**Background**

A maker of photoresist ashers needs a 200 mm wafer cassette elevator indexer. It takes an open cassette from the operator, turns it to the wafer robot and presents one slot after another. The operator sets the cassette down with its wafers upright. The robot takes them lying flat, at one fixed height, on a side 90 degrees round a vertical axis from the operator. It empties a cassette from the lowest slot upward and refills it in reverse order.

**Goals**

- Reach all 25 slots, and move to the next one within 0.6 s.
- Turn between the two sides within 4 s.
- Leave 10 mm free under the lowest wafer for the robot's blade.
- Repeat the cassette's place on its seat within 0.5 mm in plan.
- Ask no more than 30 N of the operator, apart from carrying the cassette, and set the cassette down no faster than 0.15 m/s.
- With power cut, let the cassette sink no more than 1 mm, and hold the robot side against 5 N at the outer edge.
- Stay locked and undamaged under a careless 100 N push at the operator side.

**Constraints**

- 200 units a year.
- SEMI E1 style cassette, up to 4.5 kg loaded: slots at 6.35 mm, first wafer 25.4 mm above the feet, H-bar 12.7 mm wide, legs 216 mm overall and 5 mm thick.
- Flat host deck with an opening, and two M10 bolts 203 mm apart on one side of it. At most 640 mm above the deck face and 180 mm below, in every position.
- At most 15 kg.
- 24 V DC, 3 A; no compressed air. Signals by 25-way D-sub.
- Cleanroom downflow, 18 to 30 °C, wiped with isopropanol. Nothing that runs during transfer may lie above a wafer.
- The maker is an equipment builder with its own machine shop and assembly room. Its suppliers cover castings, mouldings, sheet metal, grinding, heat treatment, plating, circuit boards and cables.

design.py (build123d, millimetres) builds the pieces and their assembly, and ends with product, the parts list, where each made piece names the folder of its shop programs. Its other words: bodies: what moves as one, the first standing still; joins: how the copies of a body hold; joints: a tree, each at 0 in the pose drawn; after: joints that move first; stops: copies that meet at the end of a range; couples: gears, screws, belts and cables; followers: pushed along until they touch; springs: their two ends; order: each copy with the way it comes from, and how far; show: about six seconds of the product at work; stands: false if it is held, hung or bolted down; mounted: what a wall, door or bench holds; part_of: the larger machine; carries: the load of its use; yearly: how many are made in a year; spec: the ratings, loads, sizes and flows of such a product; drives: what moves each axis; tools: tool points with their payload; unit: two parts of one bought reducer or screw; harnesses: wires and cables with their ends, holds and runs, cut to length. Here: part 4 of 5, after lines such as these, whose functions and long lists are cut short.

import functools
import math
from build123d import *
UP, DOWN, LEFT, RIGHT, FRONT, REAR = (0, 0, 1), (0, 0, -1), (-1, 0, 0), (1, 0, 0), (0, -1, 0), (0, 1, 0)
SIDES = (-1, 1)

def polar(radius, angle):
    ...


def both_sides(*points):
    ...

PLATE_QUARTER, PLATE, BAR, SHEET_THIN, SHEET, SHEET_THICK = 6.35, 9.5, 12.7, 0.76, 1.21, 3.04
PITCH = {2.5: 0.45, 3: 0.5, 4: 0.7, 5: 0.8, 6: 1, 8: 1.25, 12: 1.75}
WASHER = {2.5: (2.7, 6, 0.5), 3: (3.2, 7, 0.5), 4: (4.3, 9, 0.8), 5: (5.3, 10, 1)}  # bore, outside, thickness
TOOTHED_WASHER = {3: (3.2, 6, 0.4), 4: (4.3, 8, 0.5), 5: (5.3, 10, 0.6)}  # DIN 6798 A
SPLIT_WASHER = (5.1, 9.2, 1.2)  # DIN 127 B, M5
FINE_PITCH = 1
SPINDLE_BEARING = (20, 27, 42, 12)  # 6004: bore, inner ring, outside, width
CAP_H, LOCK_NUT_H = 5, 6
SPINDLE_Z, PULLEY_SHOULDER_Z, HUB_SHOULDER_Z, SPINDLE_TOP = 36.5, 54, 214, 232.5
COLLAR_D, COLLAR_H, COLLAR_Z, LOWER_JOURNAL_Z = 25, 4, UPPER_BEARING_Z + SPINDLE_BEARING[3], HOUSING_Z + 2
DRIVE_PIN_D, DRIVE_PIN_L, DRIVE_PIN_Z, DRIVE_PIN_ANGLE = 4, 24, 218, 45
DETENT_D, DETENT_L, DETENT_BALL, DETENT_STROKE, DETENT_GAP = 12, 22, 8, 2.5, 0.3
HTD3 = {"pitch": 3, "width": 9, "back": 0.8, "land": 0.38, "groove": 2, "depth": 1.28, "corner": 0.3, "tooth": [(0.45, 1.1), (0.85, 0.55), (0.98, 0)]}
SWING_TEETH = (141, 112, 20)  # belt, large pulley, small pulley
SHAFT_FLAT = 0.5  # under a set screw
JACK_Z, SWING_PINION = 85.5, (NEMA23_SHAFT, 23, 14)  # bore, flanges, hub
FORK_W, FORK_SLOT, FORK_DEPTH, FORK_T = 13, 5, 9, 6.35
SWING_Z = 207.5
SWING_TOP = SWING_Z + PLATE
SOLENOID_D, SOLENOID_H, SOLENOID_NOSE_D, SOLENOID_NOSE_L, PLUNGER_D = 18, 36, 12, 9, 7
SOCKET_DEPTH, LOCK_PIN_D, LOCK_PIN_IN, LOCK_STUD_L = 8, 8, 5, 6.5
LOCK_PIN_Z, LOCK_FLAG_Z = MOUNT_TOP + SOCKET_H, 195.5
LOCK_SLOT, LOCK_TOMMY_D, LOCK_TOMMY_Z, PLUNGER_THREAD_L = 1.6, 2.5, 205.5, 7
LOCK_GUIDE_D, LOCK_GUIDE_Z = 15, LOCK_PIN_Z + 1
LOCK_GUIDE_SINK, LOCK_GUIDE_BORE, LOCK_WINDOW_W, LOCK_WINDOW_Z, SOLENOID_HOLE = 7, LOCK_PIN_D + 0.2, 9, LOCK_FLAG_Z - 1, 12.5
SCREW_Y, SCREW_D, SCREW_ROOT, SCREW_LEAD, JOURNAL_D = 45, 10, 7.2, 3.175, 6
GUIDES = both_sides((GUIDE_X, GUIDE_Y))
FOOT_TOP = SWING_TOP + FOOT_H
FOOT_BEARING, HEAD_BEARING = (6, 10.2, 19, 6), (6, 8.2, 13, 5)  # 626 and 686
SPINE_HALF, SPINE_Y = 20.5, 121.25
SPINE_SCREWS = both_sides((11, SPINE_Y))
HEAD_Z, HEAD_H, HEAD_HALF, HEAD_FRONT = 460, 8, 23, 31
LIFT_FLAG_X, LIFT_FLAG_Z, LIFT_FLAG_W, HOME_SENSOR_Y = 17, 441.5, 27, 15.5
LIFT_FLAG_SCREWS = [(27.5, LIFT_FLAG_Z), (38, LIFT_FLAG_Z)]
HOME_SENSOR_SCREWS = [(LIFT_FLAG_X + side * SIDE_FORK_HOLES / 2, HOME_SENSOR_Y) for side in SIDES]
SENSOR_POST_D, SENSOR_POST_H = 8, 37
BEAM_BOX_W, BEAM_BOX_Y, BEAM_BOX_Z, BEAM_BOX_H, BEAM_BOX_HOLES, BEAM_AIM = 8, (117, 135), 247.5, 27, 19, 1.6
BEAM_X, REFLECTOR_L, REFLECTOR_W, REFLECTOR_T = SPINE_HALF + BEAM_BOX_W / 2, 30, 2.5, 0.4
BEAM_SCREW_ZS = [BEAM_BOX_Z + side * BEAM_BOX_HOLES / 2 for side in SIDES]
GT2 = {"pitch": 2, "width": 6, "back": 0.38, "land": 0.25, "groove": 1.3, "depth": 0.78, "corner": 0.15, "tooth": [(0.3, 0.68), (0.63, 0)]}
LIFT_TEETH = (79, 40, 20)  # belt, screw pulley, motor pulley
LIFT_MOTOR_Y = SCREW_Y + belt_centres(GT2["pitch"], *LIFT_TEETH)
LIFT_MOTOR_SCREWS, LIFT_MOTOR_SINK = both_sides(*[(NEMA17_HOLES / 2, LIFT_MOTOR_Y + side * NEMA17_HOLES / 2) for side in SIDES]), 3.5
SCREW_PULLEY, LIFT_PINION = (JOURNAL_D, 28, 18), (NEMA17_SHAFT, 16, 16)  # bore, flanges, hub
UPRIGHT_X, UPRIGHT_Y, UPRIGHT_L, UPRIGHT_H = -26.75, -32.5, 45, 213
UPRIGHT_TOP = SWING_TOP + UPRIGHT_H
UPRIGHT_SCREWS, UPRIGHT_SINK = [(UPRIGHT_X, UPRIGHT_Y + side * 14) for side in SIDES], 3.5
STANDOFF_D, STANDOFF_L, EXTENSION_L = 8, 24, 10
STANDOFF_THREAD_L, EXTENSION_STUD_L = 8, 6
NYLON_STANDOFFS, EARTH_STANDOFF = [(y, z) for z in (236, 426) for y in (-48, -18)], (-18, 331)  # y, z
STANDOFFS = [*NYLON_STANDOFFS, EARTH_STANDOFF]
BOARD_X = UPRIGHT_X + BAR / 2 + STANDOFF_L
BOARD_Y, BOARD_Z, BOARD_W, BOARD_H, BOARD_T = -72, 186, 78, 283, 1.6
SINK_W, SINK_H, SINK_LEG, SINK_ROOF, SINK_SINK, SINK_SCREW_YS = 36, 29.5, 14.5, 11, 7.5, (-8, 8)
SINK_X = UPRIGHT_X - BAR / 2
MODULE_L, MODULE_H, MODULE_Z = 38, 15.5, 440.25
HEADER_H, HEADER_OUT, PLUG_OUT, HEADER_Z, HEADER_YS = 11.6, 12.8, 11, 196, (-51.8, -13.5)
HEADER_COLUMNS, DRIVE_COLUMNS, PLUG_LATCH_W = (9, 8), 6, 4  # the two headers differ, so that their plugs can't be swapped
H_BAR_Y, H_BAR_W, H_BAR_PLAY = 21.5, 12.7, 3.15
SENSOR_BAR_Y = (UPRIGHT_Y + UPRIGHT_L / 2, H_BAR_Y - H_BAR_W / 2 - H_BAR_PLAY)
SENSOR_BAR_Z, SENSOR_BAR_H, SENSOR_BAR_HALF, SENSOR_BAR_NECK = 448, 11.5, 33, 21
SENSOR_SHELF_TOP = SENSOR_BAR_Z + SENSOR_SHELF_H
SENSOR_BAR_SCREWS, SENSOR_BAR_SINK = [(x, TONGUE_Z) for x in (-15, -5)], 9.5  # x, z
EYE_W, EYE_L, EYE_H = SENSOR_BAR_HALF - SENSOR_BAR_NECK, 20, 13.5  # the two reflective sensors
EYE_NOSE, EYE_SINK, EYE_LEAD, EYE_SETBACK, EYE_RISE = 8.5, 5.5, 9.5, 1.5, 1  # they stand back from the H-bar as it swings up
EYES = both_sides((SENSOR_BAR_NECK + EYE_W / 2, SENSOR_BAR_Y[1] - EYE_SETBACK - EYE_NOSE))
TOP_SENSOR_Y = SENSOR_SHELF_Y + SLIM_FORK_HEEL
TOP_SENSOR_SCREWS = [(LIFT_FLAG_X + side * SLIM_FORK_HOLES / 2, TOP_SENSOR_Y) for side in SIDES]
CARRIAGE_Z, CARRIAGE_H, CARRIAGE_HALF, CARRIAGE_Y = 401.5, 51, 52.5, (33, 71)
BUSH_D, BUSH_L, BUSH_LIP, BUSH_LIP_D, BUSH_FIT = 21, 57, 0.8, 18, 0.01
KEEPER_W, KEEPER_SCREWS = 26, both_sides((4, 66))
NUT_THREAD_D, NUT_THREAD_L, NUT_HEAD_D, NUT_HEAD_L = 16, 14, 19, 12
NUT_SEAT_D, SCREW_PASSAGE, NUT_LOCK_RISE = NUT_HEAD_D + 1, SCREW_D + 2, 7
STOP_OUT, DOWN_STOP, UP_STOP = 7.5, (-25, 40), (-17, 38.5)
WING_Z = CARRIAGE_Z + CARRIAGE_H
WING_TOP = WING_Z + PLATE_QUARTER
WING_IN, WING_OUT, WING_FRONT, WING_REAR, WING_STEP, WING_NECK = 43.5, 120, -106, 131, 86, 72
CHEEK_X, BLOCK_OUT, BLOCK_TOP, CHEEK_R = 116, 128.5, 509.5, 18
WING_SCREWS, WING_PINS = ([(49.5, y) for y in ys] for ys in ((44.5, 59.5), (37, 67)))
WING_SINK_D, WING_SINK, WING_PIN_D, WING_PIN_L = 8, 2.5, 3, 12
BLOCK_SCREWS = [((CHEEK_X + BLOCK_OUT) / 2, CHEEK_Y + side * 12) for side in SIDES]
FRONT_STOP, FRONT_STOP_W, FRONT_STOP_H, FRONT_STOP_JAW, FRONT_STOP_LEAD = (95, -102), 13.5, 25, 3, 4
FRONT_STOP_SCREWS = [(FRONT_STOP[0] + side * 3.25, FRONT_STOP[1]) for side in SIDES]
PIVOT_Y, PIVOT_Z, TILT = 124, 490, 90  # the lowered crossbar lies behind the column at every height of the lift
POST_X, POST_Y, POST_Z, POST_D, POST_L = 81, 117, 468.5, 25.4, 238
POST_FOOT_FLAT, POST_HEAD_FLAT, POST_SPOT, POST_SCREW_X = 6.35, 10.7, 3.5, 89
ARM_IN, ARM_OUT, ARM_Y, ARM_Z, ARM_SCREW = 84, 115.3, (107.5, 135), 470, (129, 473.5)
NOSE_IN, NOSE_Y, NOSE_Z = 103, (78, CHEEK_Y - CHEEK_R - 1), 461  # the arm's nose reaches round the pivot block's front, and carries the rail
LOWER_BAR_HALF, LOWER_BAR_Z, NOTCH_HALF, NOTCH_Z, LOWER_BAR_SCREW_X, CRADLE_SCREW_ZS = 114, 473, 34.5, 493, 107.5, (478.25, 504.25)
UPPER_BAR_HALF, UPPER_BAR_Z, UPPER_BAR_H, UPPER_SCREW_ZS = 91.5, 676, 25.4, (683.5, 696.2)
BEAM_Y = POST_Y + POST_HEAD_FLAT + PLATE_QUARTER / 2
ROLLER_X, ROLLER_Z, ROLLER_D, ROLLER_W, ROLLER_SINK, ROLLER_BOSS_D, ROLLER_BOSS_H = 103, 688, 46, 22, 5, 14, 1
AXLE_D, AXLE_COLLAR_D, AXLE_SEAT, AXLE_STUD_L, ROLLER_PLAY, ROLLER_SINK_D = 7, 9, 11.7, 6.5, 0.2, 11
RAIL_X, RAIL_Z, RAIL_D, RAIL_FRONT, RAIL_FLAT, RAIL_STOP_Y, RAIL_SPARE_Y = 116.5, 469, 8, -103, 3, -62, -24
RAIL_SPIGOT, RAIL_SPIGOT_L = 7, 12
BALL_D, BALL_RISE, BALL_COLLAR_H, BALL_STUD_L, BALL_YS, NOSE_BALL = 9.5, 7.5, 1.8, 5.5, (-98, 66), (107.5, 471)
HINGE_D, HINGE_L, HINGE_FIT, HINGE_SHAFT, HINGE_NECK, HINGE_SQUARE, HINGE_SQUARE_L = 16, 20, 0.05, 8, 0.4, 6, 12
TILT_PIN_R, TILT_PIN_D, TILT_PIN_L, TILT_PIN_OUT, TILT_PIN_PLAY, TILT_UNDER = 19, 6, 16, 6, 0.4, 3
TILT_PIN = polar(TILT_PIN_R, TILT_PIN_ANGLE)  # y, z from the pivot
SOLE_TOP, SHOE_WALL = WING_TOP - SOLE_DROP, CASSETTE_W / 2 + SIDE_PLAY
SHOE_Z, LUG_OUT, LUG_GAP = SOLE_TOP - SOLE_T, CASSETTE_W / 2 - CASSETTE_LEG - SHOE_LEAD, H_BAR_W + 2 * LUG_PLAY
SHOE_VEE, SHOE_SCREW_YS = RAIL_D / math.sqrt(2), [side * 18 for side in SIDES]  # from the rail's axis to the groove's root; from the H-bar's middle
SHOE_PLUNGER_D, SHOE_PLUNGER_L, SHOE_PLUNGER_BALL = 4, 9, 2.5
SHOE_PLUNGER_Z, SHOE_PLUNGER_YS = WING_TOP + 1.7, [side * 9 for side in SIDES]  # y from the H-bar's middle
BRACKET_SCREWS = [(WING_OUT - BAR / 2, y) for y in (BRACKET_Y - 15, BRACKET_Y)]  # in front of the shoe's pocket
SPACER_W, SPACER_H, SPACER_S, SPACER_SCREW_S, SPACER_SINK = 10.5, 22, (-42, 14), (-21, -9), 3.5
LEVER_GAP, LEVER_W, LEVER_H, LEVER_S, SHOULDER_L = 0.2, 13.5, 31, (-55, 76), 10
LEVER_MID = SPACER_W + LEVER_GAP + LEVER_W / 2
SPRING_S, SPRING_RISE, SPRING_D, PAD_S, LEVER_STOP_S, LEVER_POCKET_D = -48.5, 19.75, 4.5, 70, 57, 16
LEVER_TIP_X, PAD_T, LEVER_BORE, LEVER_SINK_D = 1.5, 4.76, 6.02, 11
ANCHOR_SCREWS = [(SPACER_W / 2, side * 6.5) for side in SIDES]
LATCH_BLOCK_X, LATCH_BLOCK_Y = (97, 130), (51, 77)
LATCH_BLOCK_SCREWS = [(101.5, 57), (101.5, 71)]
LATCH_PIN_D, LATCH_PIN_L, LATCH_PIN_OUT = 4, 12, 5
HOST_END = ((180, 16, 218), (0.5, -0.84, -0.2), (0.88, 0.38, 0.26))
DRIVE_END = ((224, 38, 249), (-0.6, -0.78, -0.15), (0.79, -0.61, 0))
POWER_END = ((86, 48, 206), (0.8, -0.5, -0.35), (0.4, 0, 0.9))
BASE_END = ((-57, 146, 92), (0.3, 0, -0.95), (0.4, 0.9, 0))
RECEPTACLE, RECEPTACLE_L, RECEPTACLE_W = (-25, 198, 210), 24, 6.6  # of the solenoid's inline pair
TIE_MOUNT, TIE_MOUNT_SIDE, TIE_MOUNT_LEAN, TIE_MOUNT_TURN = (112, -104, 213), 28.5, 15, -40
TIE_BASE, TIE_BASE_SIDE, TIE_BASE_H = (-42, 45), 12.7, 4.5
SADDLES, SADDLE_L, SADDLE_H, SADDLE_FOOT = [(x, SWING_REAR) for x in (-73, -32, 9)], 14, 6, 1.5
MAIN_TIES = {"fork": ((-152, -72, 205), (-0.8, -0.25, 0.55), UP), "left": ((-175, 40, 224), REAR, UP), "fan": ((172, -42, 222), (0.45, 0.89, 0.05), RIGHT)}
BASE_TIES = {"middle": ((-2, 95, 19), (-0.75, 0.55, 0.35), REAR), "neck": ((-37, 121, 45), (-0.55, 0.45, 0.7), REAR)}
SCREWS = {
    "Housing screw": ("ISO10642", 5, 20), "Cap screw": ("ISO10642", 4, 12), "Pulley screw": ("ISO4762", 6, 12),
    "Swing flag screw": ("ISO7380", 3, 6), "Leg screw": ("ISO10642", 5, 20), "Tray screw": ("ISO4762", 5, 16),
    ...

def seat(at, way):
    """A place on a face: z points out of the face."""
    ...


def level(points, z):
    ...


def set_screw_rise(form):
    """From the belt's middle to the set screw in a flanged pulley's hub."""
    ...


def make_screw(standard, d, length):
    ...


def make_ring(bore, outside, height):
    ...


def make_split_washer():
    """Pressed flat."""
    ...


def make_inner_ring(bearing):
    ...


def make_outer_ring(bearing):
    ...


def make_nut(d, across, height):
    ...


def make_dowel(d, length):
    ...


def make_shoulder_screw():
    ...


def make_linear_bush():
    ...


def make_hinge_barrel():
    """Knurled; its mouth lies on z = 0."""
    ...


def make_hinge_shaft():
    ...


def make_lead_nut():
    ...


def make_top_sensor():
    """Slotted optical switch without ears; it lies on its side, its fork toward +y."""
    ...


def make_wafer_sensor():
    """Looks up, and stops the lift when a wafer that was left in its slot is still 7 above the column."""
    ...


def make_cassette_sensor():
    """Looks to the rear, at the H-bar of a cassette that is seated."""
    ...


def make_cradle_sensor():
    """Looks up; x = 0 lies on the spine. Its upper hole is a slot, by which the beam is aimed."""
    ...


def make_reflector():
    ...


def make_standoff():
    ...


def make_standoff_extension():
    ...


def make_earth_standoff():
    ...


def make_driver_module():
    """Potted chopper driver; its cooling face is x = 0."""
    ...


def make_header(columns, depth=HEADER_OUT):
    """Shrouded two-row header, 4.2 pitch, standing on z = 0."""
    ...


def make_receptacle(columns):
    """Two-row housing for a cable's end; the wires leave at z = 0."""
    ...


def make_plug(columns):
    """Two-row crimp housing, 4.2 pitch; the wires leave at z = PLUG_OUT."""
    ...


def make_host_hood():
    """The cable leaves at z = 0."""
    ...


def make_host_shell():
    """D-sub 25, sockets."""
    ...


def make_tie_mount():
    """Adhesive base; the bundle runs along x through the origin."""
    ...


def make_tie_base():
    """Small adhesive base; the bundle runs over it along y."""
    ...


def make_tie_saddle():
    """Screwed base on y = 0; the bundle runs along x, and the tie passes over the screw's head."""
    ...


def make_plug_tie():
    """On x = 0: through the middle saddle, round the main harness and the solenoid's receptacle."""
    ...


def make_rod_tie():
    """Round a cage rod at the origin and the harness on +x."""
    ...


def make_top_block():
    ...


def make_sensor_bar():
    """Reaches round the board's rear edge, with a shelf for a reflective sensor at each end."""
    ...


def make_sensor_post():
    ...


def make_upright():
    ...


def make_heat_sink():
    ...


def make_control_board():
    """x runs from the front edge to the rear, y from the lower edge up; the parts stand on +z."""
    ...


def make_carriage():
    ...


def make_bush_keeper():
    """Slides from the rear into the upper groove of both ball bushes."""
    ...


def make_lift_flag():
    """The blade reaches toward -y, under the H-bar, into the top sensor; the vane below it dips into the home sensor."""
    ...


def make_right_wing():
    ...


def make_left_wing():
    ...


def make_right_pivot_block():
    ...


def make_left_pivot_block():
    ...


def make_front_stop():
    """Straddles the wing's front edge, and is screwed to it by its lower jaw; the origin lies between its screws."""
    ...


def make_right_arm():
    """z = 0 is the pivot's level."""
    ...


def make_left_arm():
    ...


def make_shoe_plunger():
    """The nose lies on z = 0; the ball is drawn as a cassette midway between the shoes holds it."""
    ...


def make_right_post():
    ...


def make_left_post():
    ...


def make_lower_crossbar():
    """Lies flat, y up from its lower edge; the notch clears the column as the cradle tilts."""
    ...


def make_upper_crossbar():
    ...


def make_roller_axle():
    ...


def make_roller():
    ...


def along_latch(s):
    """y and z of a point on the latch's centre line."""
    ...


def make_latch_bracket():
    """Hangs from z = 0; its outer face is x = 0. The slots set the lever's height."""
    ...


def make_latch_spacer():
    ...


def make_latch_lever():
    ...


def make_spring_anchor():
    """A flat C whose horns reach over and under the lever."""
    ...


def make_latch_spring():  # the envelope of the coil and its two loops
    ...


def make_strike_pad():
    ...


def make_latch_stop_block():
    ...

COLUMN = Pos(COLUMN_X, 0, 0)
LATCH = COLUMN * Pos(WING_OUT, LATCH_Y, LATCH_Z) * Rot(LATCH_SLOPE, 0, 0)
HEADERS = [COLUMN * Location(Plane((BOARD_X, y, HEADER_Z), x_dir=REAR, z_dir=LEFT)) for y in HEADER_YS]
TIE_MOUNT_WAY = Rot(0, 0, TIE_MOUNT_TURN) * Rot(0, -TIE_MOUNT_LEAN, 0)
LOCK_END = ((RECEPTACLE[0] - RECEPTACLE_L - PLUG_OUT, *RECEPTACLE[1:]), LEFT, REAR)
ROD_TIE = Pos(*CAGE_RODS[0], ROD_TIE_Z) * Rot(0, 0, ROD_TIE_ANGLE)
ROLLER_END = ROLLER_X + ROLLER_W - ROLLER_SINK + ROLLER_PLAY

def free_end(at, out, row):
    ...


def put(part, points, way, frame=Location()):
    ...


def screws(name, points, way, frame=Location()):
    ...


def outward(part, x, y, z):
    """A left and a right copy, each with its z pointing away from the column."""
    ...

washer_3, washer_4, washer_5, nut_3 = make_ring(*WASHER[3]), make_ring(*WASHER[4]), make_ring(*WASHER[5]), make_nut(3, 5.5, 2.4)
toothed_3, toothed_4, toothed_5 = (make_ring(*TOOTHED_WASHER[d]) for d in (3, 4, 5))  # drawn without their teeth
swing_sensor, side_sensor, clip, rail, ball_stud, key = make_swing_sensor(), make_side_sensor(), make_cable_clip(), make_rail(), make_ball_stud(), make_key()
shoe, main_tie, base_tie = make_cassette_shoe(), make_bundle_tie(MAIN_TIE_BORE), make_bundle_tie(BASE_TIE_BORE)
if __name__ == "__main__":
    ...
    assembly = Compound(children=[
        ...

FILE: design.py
        COLUMN * Pos(SPINE_HALF, 0, BEAM_BOX_Z) * make_cradle_sensor(),  # Cradle sensor-1
        *screws("Cradle sensor screw", [(SPINE_HALF + BEAM_BOX_W, SPINE_Y, z) for z in BEAM_SCREW_ZS], RIGHT, COLUMN),  # Cradle sensor screw
        COLUMN * Pos(0, 0, HEAD_Z) * make_top_block(),  # Top block-1
        COLUMN * Pos(0, SCREW_Y, HEAD_Z) * make_outer_ring(HEAD_BEARING),  # Top bearing outer-1
        COLUMN * Pos(0, SCREW_Y, HEAD_Z) * make_inner_ring(HEAD_BEARING),  # Top bearing inner-1
        *screws("Top block screw", level(GUIDES + SPINE_SCREWS, HEAD_Z + HEAD_H), UP, COLUMN),  # Top block screw
        COLUMN * Pos(0, 0, SENSOR_BAR_Z) * make_sensor_bar(),  # Sensor bar-1
        *screws("Sensor bar screw", [(x, SENSOR_BAR_Y[1] - SENSOR_BAR_SINK, z) for x, z in SENSOR_BAR_SCREWS], REAR, COLUMN),  # Sensor bar screw
        COLUMN * Pos(*EYES[0], SENSOR_SHELF_TOP) * make_cassette_sensor(),  # Cassette sensor-1
        COLUMN * Pos(*EYES[1], SENSOR_SHELF_TOP) * make_wafer_sensor(),  # Wafer sensor-1
        *screws("Wafer sensor screw", level(EYES, SENSOR_SHELF_TOP + EYE_H - EYE_SINK), UP, COLUMN),  # Wafer sensor screw
        COLUMN * Pos(LIFT_FLAG_X, TOP_SENSOR_Y, SENSOR_BAR_Z - FORK_T) * make_top_sensor(),  # Top sensor-1
        *screws("Top sensor screw", level(TOP_SENSOR_SCREWS, SENSOR_BAR_Z - FORK_T), DOWN, COLUMN),  # Top sensor screw
        *put(make_sensor_post(), level(HOME_SENSOR_SCREWS, FOOT_TOP), UP, COLUMN),  # Sensor post
        COLUMN * Pos(LIFT_FLAG_X, HOME_SENSOR_Y, FOOT_TOP + SENSOR_POST_H) * side_sensor,  # Home sensor-1
        *screws("Home sensor screw", level(HOME_SENSOR_SCREWS, FOOT_TOP + SENSOR_POST_H + FORK_T), UP, COLUMN),  # Home sensor screw
        COLUMN * Pos(UPRIGHT_X, UPRIGHT_Y, SWING_TOP) * make_upright(),  # Upright-1
        *put(toothed_5, level(UPRIGHT_SCREWS, SWING_Z + UPRIGHT_SINK), DOWN, COLUMN),  # Upright washer
        *screws("Upright screw", level(UPRIGHT_SCREWS, SWING_Z + UPRIGHT_SINK - TOOTHED_WASHER[5][2]), DOWN, COLUMN),  # Upright screw
        *put(make_standoff(), [(BOARD_X - EXTENSION_L, y, z) for y, z in NYLON_STANDOFFS], LEFT, COLUMN),  # Standoff
        *put(make_standoff_extension(), [(BOARD_X, y, z) for y, z in NYLON_STANDOFFS], LEFT, COLUMN),  # Standoff extension
        *put(make_earth_standoff(), [(BOARD_X, *EARTH_STANDOFF)], LEFT, COLUMN),  # Earth standoff
        *put(toothed_3, [(SINK_X, *EARTH_STANDOFF)], LEFT, COLUMN),  # Earth washer
        *screws("Standoff screw", [*[(SINK_X, y, z) for y, z in NYLON_STANDOFFS], (SINK_X - TOOTHED_WASHER[3][2], *EARTH_STANDOFF)], LEFT, COLUMN),  # Standoff screw
        COLUMN * Location(Plane((BOARD_X, BOARD_Y, BOARD_Z), x_dir=REAR, z_dir=RIGHT)) * make_control_board(),  # Control board-1
        *screws("Board screw", [(BOARD_X + BOARD_T, y, z) for y, z in STANDOFFS], RIGHT, COLUMN),  # Board screw
        COLUMN * Pos(SINK_X + SINK_LEG, UPRIGHT_Y, MODULE_Z) * make_driver_module(),  # Driver module-1
        COLUMN * Pos(SINK_X, UPRIGHT_Y, UPRIGHT_TOP) * make_heat_sink(),  # Heat sink-1
        *screws("Heat sink screw", [(UPRIGHT_X, UPRIGHT_Y + y, UPRIGHT_TOP + SINK_H - SINK_SINK) for y in SINK_SCREW_YS], UP, COLUMN),  # Heat sink screw
        *screws("Module screw", [(SINK_X, UPRIGHT_Y, MODULE_Z)], LEFT, COLUMN),  # Module screw
        HEADERS[0] * make_header(HEADER_COLUMNS[0]),  # Signal header-1
        HEADERS[0] * Pos(0, 0, HEADER_OUT) * make_plug(HEADER_COLUMNS[0]),  # Signal plug-1
        HEADERS[1] * make_header(HEADER_COLUMNS[1]),  # Board header-1
        HEADERS[1] * Pos(0, 0, HEADER_OUT) * make_plug(HEADER_COLUMNS[1]),  # Board plug-1
        free_end(*HOST_END) * make_host_hood(),  # Host plug-1
        free_end(*HOST_END) * make_host_shell(),  # Host plug shell-1
        free_end(*DRIVE_END) * Pos(0, 0, -PLUG_OUT) * make_plug(DRIVE_COLUMNS),  # Drive plug-1
        free_end(*BASE_END) * Rot(180, 0, 0) * make_receptacle(DRIVE_COLUMNS),  # Drive receptacle-1
        free_end(*POWER_END) * Pos(0, 0, -PLUG_OUT) * make_plug(3),  # Power plug-1
        Pos(*TIE_MOUNT) * TIE_MOUNT_WAY * make_tie_mount(),  # Tie mount-1
        Pos(*TIE_BASE, SWING_TOP) * make_tie_base(),  # Tie base-1
        *put(make_tie_saddle(), level(SADDLES, SWING_Z + PLATE / 2), UP),  # Tie saddle
        *screws("Saddle screw", [(x, y + SADDLE_FOOT, SWING_Z + PLATE / 2) for x, y in SADDLES], REAR),  # Saddle screw
        ROD_TIE * make_rod_tie(),  # Rod tie-1
        *[free_end(*tie) * main_tie for tie in MAIN_TIES.values()],  # Bundle tie black
        *[free_end(*tie) * base_tie for tie in BASE_TIES.values()],  # Bundle tie blue
        free_end(*LOCK_END) * Pos(0, 0, -PLUG_OUT) * make_plug(1),  # Lock plug-1
        free_end(*LOCK_END) * Pos(0, 0, -PLUG_OUT - RECEPTACLE_L) * make_receptacle(1),  # Lock receptacle-1
        Pos(SADDLES[1][0], 0, 0) * make_plug_tie(),  # Plug tie-1

        COLUMN * Pos(0, 0, CARRIAGE_Z) * make_carriage(),  # Carriage-1
        *put(make_linear_bush(), level(GUIDES, CARRIAGE_Z + BUSH_LIP), UP, COLUMN),  # Linear bush
        COLUMN * Pos(0, 0, WING_Z) * make_bush_keeper(),  # Bush keeper-1
        *screws("Keeper screw", level(KEEPER_SCREWS, WING_Z + SHEET), UP, COLUMN),  # Keeper screw
        COLUMN * Pos(0, SCREW_Y, CARRIAGE_Z) * make_lead_nut(),  # Lead nut-1
        *screws("Lead nut screw", [(0, SCREW_Y + NUT_HEAD_D / 2 + SCREWS["Lead nut screw"][2], CARRIAGE_Z + NUT_LOCK_RISE)], REAR, COLUMN),  # Lead nut screw

        *screws("Stop screw", [(*DOWN_STOP, CARRIAGE_Z - STOP_OUT + 3)], DOWN, COLUMN),  # Stop screw
        *screws("Stop screw", [(*UP_STOP, WING_Z + STOP_OUT - 3)], UP, COLUMN),  # Stop screw
        *put(nut_3, [(*DOWN_STOP, CARRIAGE_Z)], DOWN, COLUMN),  # Stop nut
        *put(nut_3, [(*UP_STOP, WING_Z)], UP, COLUMN),  # Stop nut
        COLUMN * Pos(LIFT_FLAG_X, CARRIAGE_Y[0], LIFT_FLAG_Z) * make_lift_flag(),  # Lift flag-1
        *put(washer_3, [(x, CARRIAGE_Y[0] - SHEET_THIN, z) for x, z in LIFT_FLAG_SCREWS], FRONT, COLUMN),  # Lift flag washer
        *screws("Lift flag screw", [(x, CARRIAGE_Y[0] - SHEET_THIN - WASHER[3][2], z) for x, z in LIFT_FLAG_SCREWS], FRONT, COLUMN),  # Lift flag screw
        COLUMN * Pos(0, 0, WING_Z) * make_left_wing(),  # Left wing-1
        COLUMN * Pos(0, 0, WING_Z) * make_right_wing(),  # Right wing-1
        *put(make_dowel(WING_PIN_D, WING_PIN_L), level(both_sides(*WING_PINS), WING_Z - WING_PIN_L / 2), UP, COLUMN),  # Wing pin
        *screws("Wing screw", level(both_sides(*WING_SCREWS), WING_TOP - WING_SINK), UP, COLUMN),  # Wing screw
        COLUMN * Pos(0, 0, WING_TOP) * make_left_pivot_block(),  # Left pivot block-1
        COLUMN * Pos(0, 0, WING_TOP) * make_right_pivot_block(),  # Right pivot block-1
        *put(washer_5, level(both_sides(*BLOCK_SCREWS), WING_Z), DOWN, COLUMN),  # Pivot block washer
        *put(make_split_washer(), level(both_sides(*BLOCK_SCREWS), WING_Z - WASHER[5][2]), DOWN, COLUMN),  # Pivot block lock washer
        *screws("Pivot block screw", level(both_sides(*BLOCK_SCREWS), WING_Z - WASHER[5][2] - SPLIT_WASHER[2]), DOWN, COLUMN),  # Pivot block screw
        *screws("Rail stop screw", both_sides((RAIL_X, RAIL_STOP_Y, RAIL_Z - RAIL_D / 2 - SCREWS["Rail stop screw"][2])), DOWN, COLUMN),  # Rail stop screw
        *put(make_front_stop(), both_sides((*FRONT_STOP, WING_Z - FRONT_STOP_JAW)), UP, COLUMN),  # Front stop
        *put(make_ring(*WASHER[2.5]), level(both_sides(*FRONT_STOP_SCREWS), WING_Z - FRONT_STOP_JAW), DOWN, COLUMN),  # Front stop washer
        *screws("Front stop screw", level(both_sides(*FRONT_STOP_SCREWS), WING_Z - FRONT_STOP_JAW - WASHER[2.5][2]), DOWN, COLUMN),  # Front stop screw

        COLUMN * Pos(0, 0, PIVOT_Z) * make_left_arm(),  # Left arm-1
        COLUMN * Pos(0, 0, PIVOT_Z) * make_right_arm(),  # Right arm-1
        *outward(make_hinge_barrel(), ARM_OUT, PIVOT_Y, PIVOT_Z),  # Hinge barrel
        *outward(make_hinge_shaft(), ARM_OUT, PIVOT_Y, PIVOT_Z),  # Hinge shaft
        *screws("Hinge screw", both_sides(((CHEEK_X + BLOCK_OUT) / 2, PIVOT_Y, PIVOT_Z + HINGE_SQUARE / 2 + SCREWS["Hinge screw"][2])), UP, COLUMN),  # Hinge screw
        *outward(make_dowel(TILT_PIN_D, TILT_PIN_L), ARM_OUT + TILT_PIN_OUT - TILT_PIN_L, PIVOT_Y + TILT_PIN[0], PIVOT_Z + TILT_PIN[1]),  # Tilt stop pin
        *[COLUMN * seat((side * ARM_IN, *ARM_SCREW), (-side, 0, 0)) * make_screw(*SCREWS["Arm screw"]) for side in SIDES],  # Arm screw
        *[COLUMN * Pos(side * RAIL_X, NOSE_Y[0], RAIL_Z) * Rot(90, 0, 0) * rail for side in SIDES],  # Rail
        *screws("Rail screw", both_sides((RAIL_X, NOSE_Y[0] + RAIL_SPIGOT_L / 2, RAIL_Z - RAIL_SPIGOT / 2 + SHAFT_FLAT - SCREWS["Rail screw"][2])), DOWN, COLUMN),  # Rail screw
        *put(ball_stud, both_sides(*[(RAIL_X, y, RAIL_Z + RAIL_FLAT) for y in BALL_YS]), UP, COLUMN),  # Ball stud
        *put(ball_stud, both_sides((NOSE_BALL[0], NOSE_Y[0], NOSE_BALL[1])), FRONT, COLUMN),  # Ball stud
        *[COLUMN * Pos(side * RAIL_X, H_BAR_Y, SHOE_Z) * Rot(0, 0, turn) * shoe for side, turn in zip(SIDES, (180, 0))],  # Cassette shoe
        *screws("Shoe screw", both_sides(*[(RAIL_X, H_BAR_Y + y, SHOE_Z) for y in SHOE_SCREW_YS]), DOWN, COLUMN),  # Shoe screw
        *put(make_shoe_plunger(), [(-SHOE_WALL, H_BAR_Y + y, SHOE_PLUNGER_Z) for y in SHOE_PLUNGER_YS], LEFT, COLUMN),  # Shoe plunger
        COLUMN * Pos(-POST_X, POST_Y, POST_Z) * make_left_post(),  # Left post-1
        COLUMN * Pos(POST_X, POST_Y, POST_Z) * make_right_post(),  # Right post-1
        *screws("Post screw", both_sides(*[(POST_SCREW_X, POST_Y - POST_SPOT, z) for z in CRADLE_SCREW_ZS]), FRONT, COLUMN),  # Post screw
        COLUMN * Pos(0, ARM_Y[1] + PLATE_QUARTER, LOWER_BAR_Z) * Rot(90, 0, 0) * make_lower_crossbar(),  # Lower crossbar-1
        *screws("Lower crossbar screw", both_sides(*[(LOWER_BAR_SCREW_X, ARM_Y[1] + PLATE_QUARTER, z) for z in CRADLE_SCREW_ZS]), REAR, COLUMN),  # Lower crossbar screw
        COLUMN * Pos(0, POST_Y + POST_HEAD_FLAT + PLATE_QUARTER, UPPER_BAR_Z) * Rot(90, 0, 0) * make_upper_crossbar(),  # Upper crossbar-1
        *screws("Upper crossbar screw", both_sides(*[(POST_X, POST_Y + POST_HEAD_FLAT + PLATE_QUARTER, z) for z in UPPER_SCREW_ZS]), REAR, COLUMN),  # Upper crossbar screw
        COLUMN * Pos(BEAM_X, BEAM_Y, UPPER_BAR_Z) * make_reflector(),  # Reflector-1
        *outward(make_roller_axle(), POST_X + AXLE_SEAT, POST_Y, ROLLER_Z),  # Roller axle
        *outward(make_roller(), ROLLER_X, POST_Y, ROLLER_Z),  # Roller
        *outward(washer_4, ROLLER_END, POST_Y, ROLLER_Z),  # Roller washer
        *outward(make_screw(*SCREWS["Roller screw"]), ROLLER_END + WASHER[4][2], POST_Y, ROLLER_Z),  # Roller screw

        COLUMN * Pos(WING_OUT, 0, WING_Z) * make_latch_bracket(),  # Latch bracket-1
        *screws("Latch bracket screw", level(BRACKET_SCREWS, WING_TOP), UP, COLUMN),  # Latch bracket screw
        LATCH * make_latch_spacer(),  # Latch spacer-1
        *screws("Latch spacer screw", [(SPACER_SINK - BAR, s, 0) for s in SPACER_SCREW_S], LEFT, LATCH),  # Latch spacer screw
        LATCH * Pos(LEVER_MID, 0, 0) * make_latch_lever(),  # Latch lever-1
        LATCH * seat((SPACER_W, 0, 0), RIGHT) * make_shoulder_screw(),  # Latch pivot screw-1
        LATCH * Pos(0, SPACER_S[1] + SHEET, 0) * Rot(90, 0, 0) * make_spring_anchor(),  # Spring anchor-1
        *screws("Anchor screw", [(x, SPACER_S[1] + SHEET, z) for x, z in ANCHOR_SCREWS], REAR, LATCH),  # Anchor screw
        *[LATCH * seat((LEVER_MID, SPRING_S, side * (SPRING_RISE + SPRING_D / 2)), (0, 0, side)) * make_screw(*SCREWS["Spring screw"]) for side in SIDES],  # Spring screw
        *[LATCH * seat((LEVER_MID, SPRING_S, side * LEVER_H / 2), (0, 0, side)) * make_nut(3, 5.5, 1.5) for side in SIDES],  # Spring nut
        *put(make_latch_spring(), [(LEVER_MID, SPACER_S[1], side * SPRING_RISE) for side in SIDES], FRONT, LATCH),  # Latch spring
        LATCH * Pos(LEVER_MID, PAD_S, LEVER_H / 2) * make_strike_pad(),  # Strike pad-1
        *screws("Pad screw", [(LEVER_MID, PAD_S, -LEVER_H / 2)], DOWN, LATCH),  # Pad screw
        *screws("Lever tip screw", [(LEVER_MID + LEVER_TIP_X, LEVER_S[0], 0)], FRONT, LATCH),  # Lever tip screw
        COLUMN * Pos(0, 0, WING_Z) * make_latch_stop_block(),  # Latch stop block-1
        *put(washer_3, level(LATCH_BLOCK_SCREWS, WING_Z - BAR), DOWN, COLUMN),  # Latch block washer
        *screws("Latch block screw", level(LATCH_BLOCK_SCREWS, WING_Z - BAR - WASHER[3][2]), DOWN, COLUMN),  # Latch block screw
        COLUMN * seat((LATCH_BLOCK_X[1] + LATCH_PIN_OUT, *along_latch(LEVER_STOP_S)), LEFT) * make_dowel(LATCH_PIN_D, LATCH_PIN_L),  # Latch stop pin-1
    ])


# ---------------------------------------------------------------- product

def made(material, finish, *names, **more):
    return {name: {"folder": name.lower().replace(" ", "_"), "material": material, "finish": finish, **more} for name in names}


def bought(what, finish, *names, **more):
    return {name: {"bought": what, "finish": finish, **more} for name in names}


def thread(male, d, start, end, pitch=None):
    return {"male": male, "d": d, "pitch": pitch or PITCH[d], "from": start, "to": end}


def each(name, *numbers):
    """Copies 1 to n of a piece, or first to last."""
    first, last = numbers if len(numbers) == 2 else (1, *numbers)
    return [f"{name}-{k}" for k in range(first, last + 1)]


def one(*names):
    return [f"{name}-1" for name in names]


def step(copies, way=None, travel=30):
    copies = [copies] if isinstance(copies, str) else copies
    return {"put": copies, "from": way, "travel": travel} if way else {"put": copies}


def group(name, way, travel, *steps):
    """Built aside, then brought in."""
    return [{"group": name, "steps": list(steps)}, step("@" + name, way, travel)]


def spot(place, *at):
    return tuple((place * Pos(*at)).position)


def wing_steps(k):
    return [step(f"Rail stop screw-{k}", DOWN), step(f"Front stop-{k}", FRONT),
            step(each("Front stop washer", 2 * k - 1, 2 * k), DOWN), step(each("Front stop screw", 2 * k - 1, 2 * k), DOWN)]


def arm_steps(hand, k, out, inward):
    return group(f"{hand} arm", FRONT, 30, step(f"{hand} arm-1"), step([f"Hinge barrel-{k}", f"Hinge shaft-{k}"], out), step(f"Tilt stop pin-{k}", out),
                 step(f"Arm screw-{k}", inward), step(f"Ball stud-{4 + k}", FRONT))


def rail_steps(hand, k):
    return group(f"{hand} rail", FRONT, 40, step(f"Rail-{k}"), step(each("Ball stud", 2 * k - 1, 2 * k), UP),
                 step(f"Cassette shoe-{k}", DOWN), step(each("Shoe screw", 2 * k - 1, 2 * k), DOWN))


def from_both_sides(*names, travel=40):
    return [step(f"{name}-{k}", way, travel) for name in names for k, way in ((1, LEFT), (2, RIGHT))]


ALUMINIUM, STAINLESS, SHEET_STAINLESS, ACETAL = "aluminium 6061-T6", "stainless steel 303", "stainless steel 304", "acetal (POM)"
STRONG_STAINLESS = "stainless steel 17-4PH"  # bar as sold, aged to H1150
BLACK, BRIGHT, IVORY, RED, BLUE = "black anodised", "stainless steel", "#e6e3cf plastic", "#b02a3c plastic", "#3a3fb4 plastic"
SWING_MOTOR = "NEMA 23 round stepper motor 56 x 78, D shaft 6.35, 1.2 N m, 24 V 1 A"
LIFT_MOTOR = "NEMA 17 cleanroom stepper motor 42 x 34, D shaft 5, 0.28 N m, 24 V 1.2 A, with a 200-line optical encoder"
SOLENOID = "tubular pull solenoid 18 x 36, 24 V 7 W continuous, 2.5 N at its stroke of 6, spring return, plunger tapped and cross-drilled"
LEAD_SCREW = "lead screw 10 x 3.175, rolled 303 stainless, ends machined, with acetal nut M16 x 1"
DETENT = "ball plunger M12 x 22, slot, stainless, heavy spring 60 to 110 N, with locking patch"
HINGE = "soft-close damper hinge insert, sealed, knurled barrel 16 x 20, shaft with 6 square, 3.5 N m at 25 deg/s in the last 30 deg toward either end, else 0.1 N m"
SWING_RATIO, LIFT_RATIO = SWING_TEETH[1] / SWING_TEETH[2], LIFT_TEETH[1] / LIFT_TEETH[2]
STANDOFF_THREADS = [thread(False, 3, (0, 0, 0), (0, 0, STANDOFF_THREAD_L)), thread(False, 3, (0, 0, STANDOFF_L), (0, 0, STANDOFF_L - STANDOFF_THREAD_L))]
SLOT_PITCH, PAYLOAD = 6.35, 4.5  # SEMI E1 cassette; kg, full

PIECES = {
    **made(ALUMINIUM, BLACK, "Mounting plate", "Spindle housing", "Bearing cap", "Swing pulley", "Motor leg", "Motor tray", "Cage rod", "Swing plate",
           "Sensor block", "Foot block", "Spine", "Top block", "Sensor bar", "Belt cover", "Upright", "Left wing", "Right wing", "Front stop",
           "Left pivot block", "Right pivot block", "Lower crossbar", "Upper crossbar", "Latch bracket", "Latch spacer", "Latch lever", "Latch stop block",
           "Cassette shoe"),
    **made(ALUMINIUM, "aluminium", "Heat sink"),
    **made("aluminium 5052-H32", BLACK, "Sensor disc", "Swing flag"),
    **made(STRONG_STAINLESS, BRIGHT, "Spindle", threads=[thread(True, SPINDLE_BEARING[0], *[(0, 0, z - SPINDLE_Z) for z in (PULLEY_SHOULDER_Z, LOWER_JOURNAL_Z)], FINE_PITCH)]),
    **made(STAINLESS, BRIGHT, "Bearing spacer", "Hub", "Pulley spacer"),
    **made("stainless steel 440C", "ground steel", "Detent ring"),
    **made(STAINLESS, BRIGHT, "Lock guide",
           threads=[thread(False, SOLENOID_NOSE_D, *[(0, 0, SWING_Z - LOCK_GUIDE_Z + z) for z in (LOCK_GUIDE_SINK, 0)], FINE_PITCH)]),
    **made(STAINLESS, BRIGHT, "Lock pin", threads=[thread(True, 4, *[(0, 0, LOCK_FLAG_Z - LOCK_PIN_Z + z) for z in (SHEET_THIN, LOCK_STUD_L)])]),
    **made(ALUMINIUM, BLACK, "Carriage",
           threads=[thread(False, 3, (*DOWN_STOP, 0), (*DOWN_STOP, 10)), thread(False, 3, (*UP_STOP, CARRIAGE_H), (*UP_STOP, CARRIAGE_H - 10)),
                    thread(False, NUT_THREAD_D, (0, SCREW_Y, NUT_HEAD_L), (0, SCREW_Y, NUT_HEAD_L + NUT_THREAD_L + 2), 1)]),
    **made(SHEET_STAINLESS, BRIGHT, "Lock flag", "Lift flag", "Bush keeper", "Spring anchor", "Strike pad"),
    **made("stainless spring steel 301", BRIGHT, "Latch spring"),
    **made("hardened shaft steel", "chrome", "Guide rod"),
    **made("brass C360", "brass", "Lock socket"),
    **made("FR4", "#1f5a34 plastic", "Control board"),
    **made("phenolic laminate", "#5a3d24 plastic", "Sensor post"),
    **made(ACETAL, "black plastic", "Roller"),
    **made(STRONG_STAINLESS, BRIGHT, "Ball stud", threads=[thread(True, 3, (0, 0, 0), (0, 0, -BALL_STUD_L))]),
    **made(STAINLESS, BRIGHT, "Roller axle", threads=[thread(True, 5, (0, 0, 0), (0, 0, -AXLE_STUD_L))]),
    **made(STRONG_STAINLESS, BRIGHT, "Rail", threads=[thread(False, 3, (0, RAIL_FLAT, NOSE_Y[0] - y), (0, -RAIL_D / 2, NOSE_Y[0] - y)) for y in BALL_YS]),
    **{name: piece for hand, side in zip(("Left", "Right"), SIDES) for name, piece in {
        **made(STAINLESS, "polished stainless steel", f"{hand} post",
               threads=[thread(False, 5, *[(side * x, 0, ROLLER_Z - POST_Z) for x in (AXLE_SEAT, AXLE_SEAT - AXLE_STUD_L)])]),
        **made(ALUMINIUM, BLACK, f"{hand} arm",
               threads=[thread(False, 3, *[(side * NOSE_BALL[0], NOSE_Y[0] + y, NOSE_BALL[1] - PIVOT_Z) for y in (0, BALL_STUD_L)])])}.items()},

    **bought(SWING_MOTOR, "aluminium", "Swing motor", material="die-cast aluminium", grams=330),
    **bought(SWING_MOTOR, "black paint", "Swing motor stator", material="laminated steel", grams=610),
    **bought(SWING_MOTOR, "ground steel", "Swing motor shaft", material=STAINLESS, grams=10),
    **bought(LIFT_MOTOR, "steel", "Lift motor", material="laminated steel", grams=220,
             threads=[thread(False, 3, (x, y - LIFT_MOTOR_Y, 0), (x, y - LIFT_MOTOR_Y, 4.5)) for x, y in LIFT_MOTOR_SCREWS]),
    **bought(LIFT_MOTOR, "black plastic", "Lift encoder", material="PC", grams=8),
    **bought(LIFT_MOTOR, "ground steel", "Lift motor shaft", material=STAINLESS, grams=5),
    **bought(SOLENOID, "brass", "Lock solenoid", material="steel", grams=58, threads=[thread(True, SOLENOID_NOSE_D, (0, 0, 0), (0, 0, -SOLENOID_NOSE_L), 1)]),
    **bought(SOLENOID, "steel", "Lock plunger", material="steel", grams=12,
             threads=[thread(False, 4, *[(0, 0, LOCK_FLAG_Z + SHEET_THIN - SWING_TOP + z) for z in (0, PLUNGER_THREAD_L)])]),
    **bought(DETENT, BRIGHT, "Detent plunger", material=STAINLESS, grams=13, threads=[thread(True, DETENT_D, (0, 0, 0), (0, 0, DETENT_L))]),
    **bought(DETENT, "ground steel", "Detent ball", material="stainless steel 440C", grams=2.1),
    **bought(HINGE, "steel", "Hinge barrel", material="steel", grams=18),
    **bought(HINGE, "ground steel", "Hinge shaft", material="hardened steel", grams=10),
    **bought("ball plunger M4 x 9, slot, stainless, ball 2.5 with a stroke of 0.8, spring 8 to 14 N, with locking patch", BRIGHT, "Shoe plunger",
             material=STAINLESS, grams=0.7, threads=[thread(True, SHOE_PLUNGER_D, (0, 0, 0), (0, 0, SHOE_PLUNGER_L))]),
    **bought(LEAD_SCREW, BRIGHT, "Lead screw", material=STAINLESS, grams=120, threads=[thread(True, 6, (0, 0, 0), (0, 0, 9))]),
    **bought(LEAD_SCREW, "black plastic", "Lead nut", material=ACETAL, grams=6,
             threads=[thread(True, NUT_THREAD_D, (0, 0, NUT_HEAD_L), (0, 0, NUT_HEAD_L + NUT_THREAD_L), 1)]),
    **{name: {"bought": what, "material": "aluminium 6061", "finish": "aluminium", "grams": grams,
              "threads": [thread(False, 3, *[(*polar(d / 2, angle), set_screw_rise(form)) for d in (bore, hub)]) for angle in (0, 90)]}
       for name, what, form, (bore, flange, hub), grams in (("Swing pinion", "timing pulley HTD 3M, 20 teeth, 9 mm belt, bore 6.35", HTD3, SWING_PINION, 10),
                                                            ("Screw pulley", "timing pulley GT2, 40 teeth, 6 mm belt, bore 6", GT2, SCREW_PULLEY, 15),
                                                            ("Lift pinion", "toothed pulley GT2, 20 teeth, 6 mm belt, bore 5, hub 16", GT2, LIFT_PINION, 6))},
    **bought("timing belt round-tooth 3 mm, 9 wide, endless, 423 long, 141 teeth", "#35322e rubber", "Swing belt", material="rubber", grams=9, flexible=True),
    **bought("timing belt round-tooth 2 mm, 6 wide, endless, 158 long, 79 teeth", "black rubber", "Lift belt", material="rubber", grams=1.2, flexible=True),
    **bought("linear ball bush 12 x 21 x 57, long, 657 N", "ground steel", "Linear bush", material="bearing steel", grams=80),
    **bought("BEARING 6004", "steel", "Spindle bearing outer", "Spindle bearing inner"),
    **bought("BEARING 626", "steel", "Foot bearing outer", "Foot bearing inner"),
    **bought("BEARING 686", "steel", "Top bearing outer", "Top bearing inner"),
    **bought("slotted bearing lock nut KM4, M20 x 1, self-locking", "steel", "Spindle nut", material="steel", grams=19, threads=[thread(False, 20, (0, 0, 0), (0, 0, LOCK_NUT_H), 1)]),
    **bought("stainless key 5 x 5 x 14 to DIN 6885 A", BRIGHT, "Pulley key", "Detent key", material="stainless steel 316", grams=2.5),
    **bought("large or penny washer M6, 25 x 1.5, zinc steel", "zinc steel", "Pulley washer", material="steel", grams=5),
    **bought("shoulder screw 6 x 10, M5, ISO 7379, 12.9", "blackened steel", "Latch pivot screw", material="steel", grams=6, threads=[thread(True, 5, (0, 0, 0), (0, 0, -9.5))]),
    **bought("slotted optical sensor, 5 mm slot, flange mount, 5 V, open collector, on when dark, with leads", "black plastic", "Swing sensor", material="PC", grams=3),
    **bought("slotted optical sensor, 5 mm slot, side mount, 5 V, open collector, on when dark, with leads", "black plastic", "Lock sensor", material="PC", grams=3),
    **bought("slotted optical sensor, 5 mm slot, side mount, 5 V, open collector, on when light, with leads", "black plastic", "Home sensor", material="PC", grams=3),
    **bought("slotted optical sensor, 5 mm slot, without ears, 5 V, open collector, on when light, with leads", "black plastic", "Top sensor", material="PC", grams=2),
    **bought("reflective optical sensor, top view, convergent, 10 mm range, 5 V, on when clear, with leads", RED, "Wafer sensor", material="PC", grams=4),
    **bought("reflective optical sensor, end view, 10 mm range, 5 V, with leads", RED, "Cassette sensor", material="PC", grams=4),
    **bought("retro-reflective laser sensor 8 x 18 x 27, class 1, coaxial, polarised, 1 mm spot, 1 m range, 24 V 15 mA, open collector, on when light, with leads",
             "black plastic", "Cradle sensor", material="PC", grams=6),
    **bought("microprismatic reflector tape, self-adhesive, 30 x 2.5", "#dcdcd4 plastic", "Reflector", material="acrylic", grams=0.04),
    **bought("stepper driver module, potted, 24 V 2 A, 3 W loss", "black plastic", "Driver module", material="epoxy", grams=28, threads=[thread(False, 3, (0, 0, 0), (7, 0, 0))]),
    **bought("nylon standoff 8 x 14, M3 through", IVORY, "Standoff", material="PA6", grams=0.7, threads=[thread(False, 3, (0, 0, 0), (0, 0, STANDOFF_L - EXTENSION_L))]),
    **bought("nylon standoff 8 x 10, M3 male and female", "#dcdcd4 plastic", "Standoff extension", material="PA6", grams=0.6,
             threads=[STANDOFF_THREADS[0], thread(True, 3, (0, 0, EXTENSION_L), (0, 0, EXTENSION_L + EXTENSION_STUD_L))]),
    **bought("brass standoff 8 x 24, M3 both ends", "#7d7048 brass", "Earth standoff", material="brass", grams=9, threads=STANDOFF_THREADS),
    **bought("board header 2 x 9, 4.2 pitch", IVORY, "Signal header", material="PA6", grams=7),
    **bought("crimp plug 2 x 9, 4.2 pitch", IVORY, "Signal plug", material="PA6", grams=8),
    **bought("board header 2 x 8, 4.2 pitch", IVORY, "Board header", material="PA6", grams=6),
    **bought("crimp plug 2 x 8, 4.2 pitch", IVORY, "Board plug", material="PA6", grams=7),
    **bought("crimp plug 2 x 6, 4.2 pitch", IVORY, "Drive plug", material="PA6", grams=5),
    **bought("crimp receptacle 2 x 6, 4.2 pitch", IVORY, "Drive receptacle", material="PA6", grams=6),
    **bought("crimp plug 2 x 3, 4.2 pitch", IVORY, "Power plug", material="PA6", grams=3),
    **bought("crimp plug 2 x 1, 4.2 pitch", IVORY, "Lock plug", material="PA6", grams=1),
    **bought("crimp receptacle 2 x 1, 4.2 pitch", IVORY, "Lock receptacle", material="PA6", grams=1.5),
    **bought("D-sub 25 cable plug with hood", "black plastic", "Host plug", material="ABS", grams=16),
    **bought("D-sub 25 cable plug with hood", "brass", "Host plug shell", material="steel", grams=12),
    **bought("adhesive cable tie mount 28.5 x 28.5", "#e3dc9a plastic", "Tie mount", material="PA6", grams=2.5),
    **bought("adhesive cable tie mount 12.7 x 12.7", "black plastic", "Tie base", material="PA6", grams=0.4),
    **bought("screwed cable tie saddle 14 x 9.5, M3", "black plastic", "Tie saddle", material="PA6", grams=0.6),
    **bought("cable tie 3.6 x 140, blue nylon", BLUE, "Rod tie", "Bundle tie blue", material="PA6", grams=0.4, flexible=True),
    **bought("cable tie 3.6 x 140, black nylon", "black plastic", "Plug tie", "Bundle tie black", material="PA6", grams=0.4, flexible=True),
    **bought("natural nylon cable clamp 13 mm, 10 wide, M4", IVORY, "Cable clip", material="PA6", grams=1.2),
    **bought("ISO2338 6x16", BRIGHT, "Swing stop pin", "Tilt stop pin"),
    **bought("ISO2338 4x12", BRIGHT, "Latch stop pin"),
    **bought("ISO2338 3x12", BRIGHT, "Wing pin"),
    **bought("ISO2338 4x24", BRIGHT, "Drive pin"),
    **bought("ISO7089 M5", BRIGHT, "Tray washer", "Pivot block washer"),
    **bought("ISO7089 M4", BRIGHT, "Clip washer", "Roller washer", "Swing motor washer"),
    **bought("ISO7089 M3", BRIGHT, "Lift flag washer", "Latch block washer"),
    **bought("ISO7089 M2.5", BRIGHT, "Front stop washer"),
    **bought("toothed lock washer M3, DIN 6798 A, stainless", BRIGHT, "Earth washer", "Lift motor washer", material="stainless spring steel", grams=0.06),
    **bought("toothed lock washer M4, DIN 6798 A, stainless", BRIGHT, "Foot washer", material="stainless spring steel", grams=0.13),
    **bought("toothed lock washer M5, DIN 6798 A, stainless", BRIGHT, "Upright washer", material="stainless spring steel", grams=0.25),
    **bought("spring lock washer M5, DIN 127 B, 5.1 x 9.2 x 1.2, stainless", BRIGHT, "Pivot block lock washer", material="stainless spring steel", grams=0.4),
    **bought("wave spring washer for bearing 6004, 41.6 x 35 x 0.5, 75 N", "steel", "Wave washer", material="spring steel", grams=1.6, flexible=True),  # 4 high when free
    **bought("ISO4032 M3", BRIGHT, "Swing sensor nut", "Stop nut"),
    **bought("ISO7040 M6", BRIGHT, "Screw end nut"),
    **bought("ISO4035 M3", BRIGHT, "Spring nut"),
    **{name: {"bought": f"{standard} M{d}x{length}", "finish": BRIGHT} for name, (standard, d, length) in SCREWS.items()},
}

BODIES = {
    "frame": one("Mounting plate"),
    "detent": one("Detent ball"),
    "swing rotor": [*one("Swing motor shaft", "Swing pinion"), *each("Swing pinion screw", 2)],
    "turret": [*one("Spindle", "Detent key", "Detent ring", "Bearing spacer", "Spindle nut", "Pulley key", "Swing pulley", "Swing stop pin", "Pulley washer", "Pulley screw", "Swing flag",
                    "Drive pin", "Hub", "Spindle screw", "Swing plate", "Lock solenoid", "Lock guide", "Sensor block", "Lock sensor", "Foot block", "Lift motor", "Lift belt",
                    "Belt cover", "Spine", "Top block", "Top bearing outer", "Sensor bar", "Wafer sensor", "Cassette sensor", "Top sensor", "Home sensor", "Upright", "Control board",
                    "Driver module", "Heat sink", "Module screw", "Earth standoff", "Tie base", "Lift encoder", "Lock plug", "Lock receptacle", "Plug tie",
                    "Earth washer", "Signal header", "Signal plug", "Board header", "Board plug", "Cradle sensor"),
               *[copy for name, count in {
                   "Spindle bearing inner": 2, "Swing flag screw": 2, "Hub screw": 4, "Levelling screw": 2, "Lock sensor screw": 2, "Cable clip": 5, "Clip washer": 5,
                   "Clip screw": 5, "Foot screw": 2, "Foot bearing outer": 2, "Lift motor screw": 4, "Cover screw": 2, "Guide rod": 2, "Guide foot screw": 2,
                   "Spine foot screw": 2, "Top block screw": 4, "Sensor bar screw": 2, "Wafer sensor screw": 2, "Top sensor screw": 2, "Cradle sensor screw": 2,
                   "Sensor post": 2, "Home sensor screw": 2, "Upright screw": 2, "Standoff": 4, "Standoff extension": 4, "Standoff screw": 5, "Board screw": 5, "Heat sink screw": 2,
                   "Foot washer": 2, "Lift motor washer": 4, "Upright washer": 2, "Tie saddle": 3, "Saddle screw": 3, "Bundle tie black": 2}.items() for copy in each(name, count)]],
    "lock pin": one("Lock plunger", "Lock flag", "Lock pin"),
    "lift rotor": [*one("Lift motor shaft", "Lift pinion"), *each("Lift pulley screw", 3, 4)],
    "lead screw": [*one("Lead screw", "Pulley spacer", "Screw pulley", "Screw end nut", "Top bearing inner"), *each("Lift pulley screw", 2), *each("Foot bearing inner", 2)],
    "platform": [*one("Carriage", "Lead nut", "Lead nut screw", "Lift flag", "Left wing", "Right wing", "Left pivot block", "Right pivot block", "Latch bracket", "Latch spacer",
                      "Latch pivot screw", "Spring anchor", "Latch stop block", "Latch stop pin", "Bush keeper"),
                 *[copy for name, count in {
                     "Linear bush": 2, "Stop screw": 2, "Stop nut": 2, "Lift flag screw": 2, "Wing screw": 4, "Pivot block washer": 4, "Pivot block screw": 4,
                     "Pivot block lock washer": 4, "Rail stop screw": 2, "Front stop": 2, "Front stop screw": 4, "Hinge shaft": 2, "Hinge screw": 2, "Latch bracket screw": 2,
                     "Latch spacer screw": 2, "Anchor screw": 2, "Latch spring": 2, "Latch block screw": 2, "Latch block washer": 2, "Keeper screw": 2,
                     "Lift flag washer": 2, "Front stop washer": 4, "Wing pin": 4}.items() for copy in each(name, count)]],
    "cradle": [*one("Left arm", "Right arm", "Left post", "Right post", "Lower crossbar", "Upper crossbar"), *each("Hinge barrel", 2), *each("Post screw", 4),
               *each("Lower crossbar screw", 4), *each("Upper crossbar screw", 4), *each("Roller axle", 2), *each("Roller washer", 2), *each("Roller screw", 2),
               "Reflector-1", *each("Tilt stop pin", 2), *each("Arm screw", 2), *each("Rail", 2), *each("Rail screw", 2), *each("Ball stud", 6),
               *each("Cassette shoe", 2), *each("Shoe screw", 4), *each("Shoe plunger", 2)],
    "left roller": ["Roller-1"],
    "right roller": ["Roller-2"],
    "latch lever": [*one("Latch lever", "Strike pad", "Pad screw", "Lever tip screw"), *each("Spring screw", 2), *each("Spring nut", 2)],
}

ORDER = [
    step("Mounting plate-1"),
    *group("spindle unit", DOWN, 90,
           step("Spindle housing-1"),
           *group("spindle", UP, 140,
                  step("Spindle-1"), step(["Spindle bearing inner-2", "Spindle bearing outer-2"], DOWN, 130), step("Detent key-1", LEFT),
                  step("Detent ring-1", DOWN, 120), step("Drive pin-1", (*polar(1, DRIVE_PIN_ANGLE), 0), 45)),
           step(one("Detent plunger", "Detent ball"), REAR, 40),
           step("Bearing spacer-1", DOWN, 120), step("Wave washer-1", DOWN, 50), step(one("Spindle bearing inner", "Spindle bearing outer"), DOWN, 50), step("Spindle nut-1", DOWN, 40),
           step("Bearing cap-1", DOWN, 40), step(each("Cap screw", 6), DOWN, 40), step("Pulley key-1", RIGHT, 45),
           *group("pulley", DOWN, 40, step("Swing pulley-1"), step("Swing stop pin-1", UP), step("Swing flag-1", DOWN), step(each("Swing flag screw", 2), DOWN, 40)),
           step("Pulley washer-1", DOWN), step("Pulley screw-1", DOWN, 40)),
    step(each("Housing screw", 6), UP, 90),
    step("Lock socket-1", UP), step("Socket screw-1", DOWN),
    step(each("Motor leg", 2), DOWN), step(each("Leg screw", 4), UP),
    *group("swing drive", REAR, 160,
           step("Motor tray-1"), *group("swing motor", UP, 50, step(one("Swing motor", "Swing motor stator", "Swing motor shaft"))),
           step(each("Swing motor washer", 4), UP, 90), step(each("Swing motor screw", 4), UP, 90),
           step("Swing pinion-1", DOWN), step("Swing pinion screw-1", RIGHT), step("Swing pinion screw-2", REAR), step(each("Jack screw", 2), REAR, 45)),
    {"put": ["Swing belt-1"], "in_place": "wound"},  # the endless belt is slipped over both pulleys with the tray pushed forward
    step(each("Tray washer", 4), DOWN, 60), step(each("Tray screw", 4), DOWN, 80),
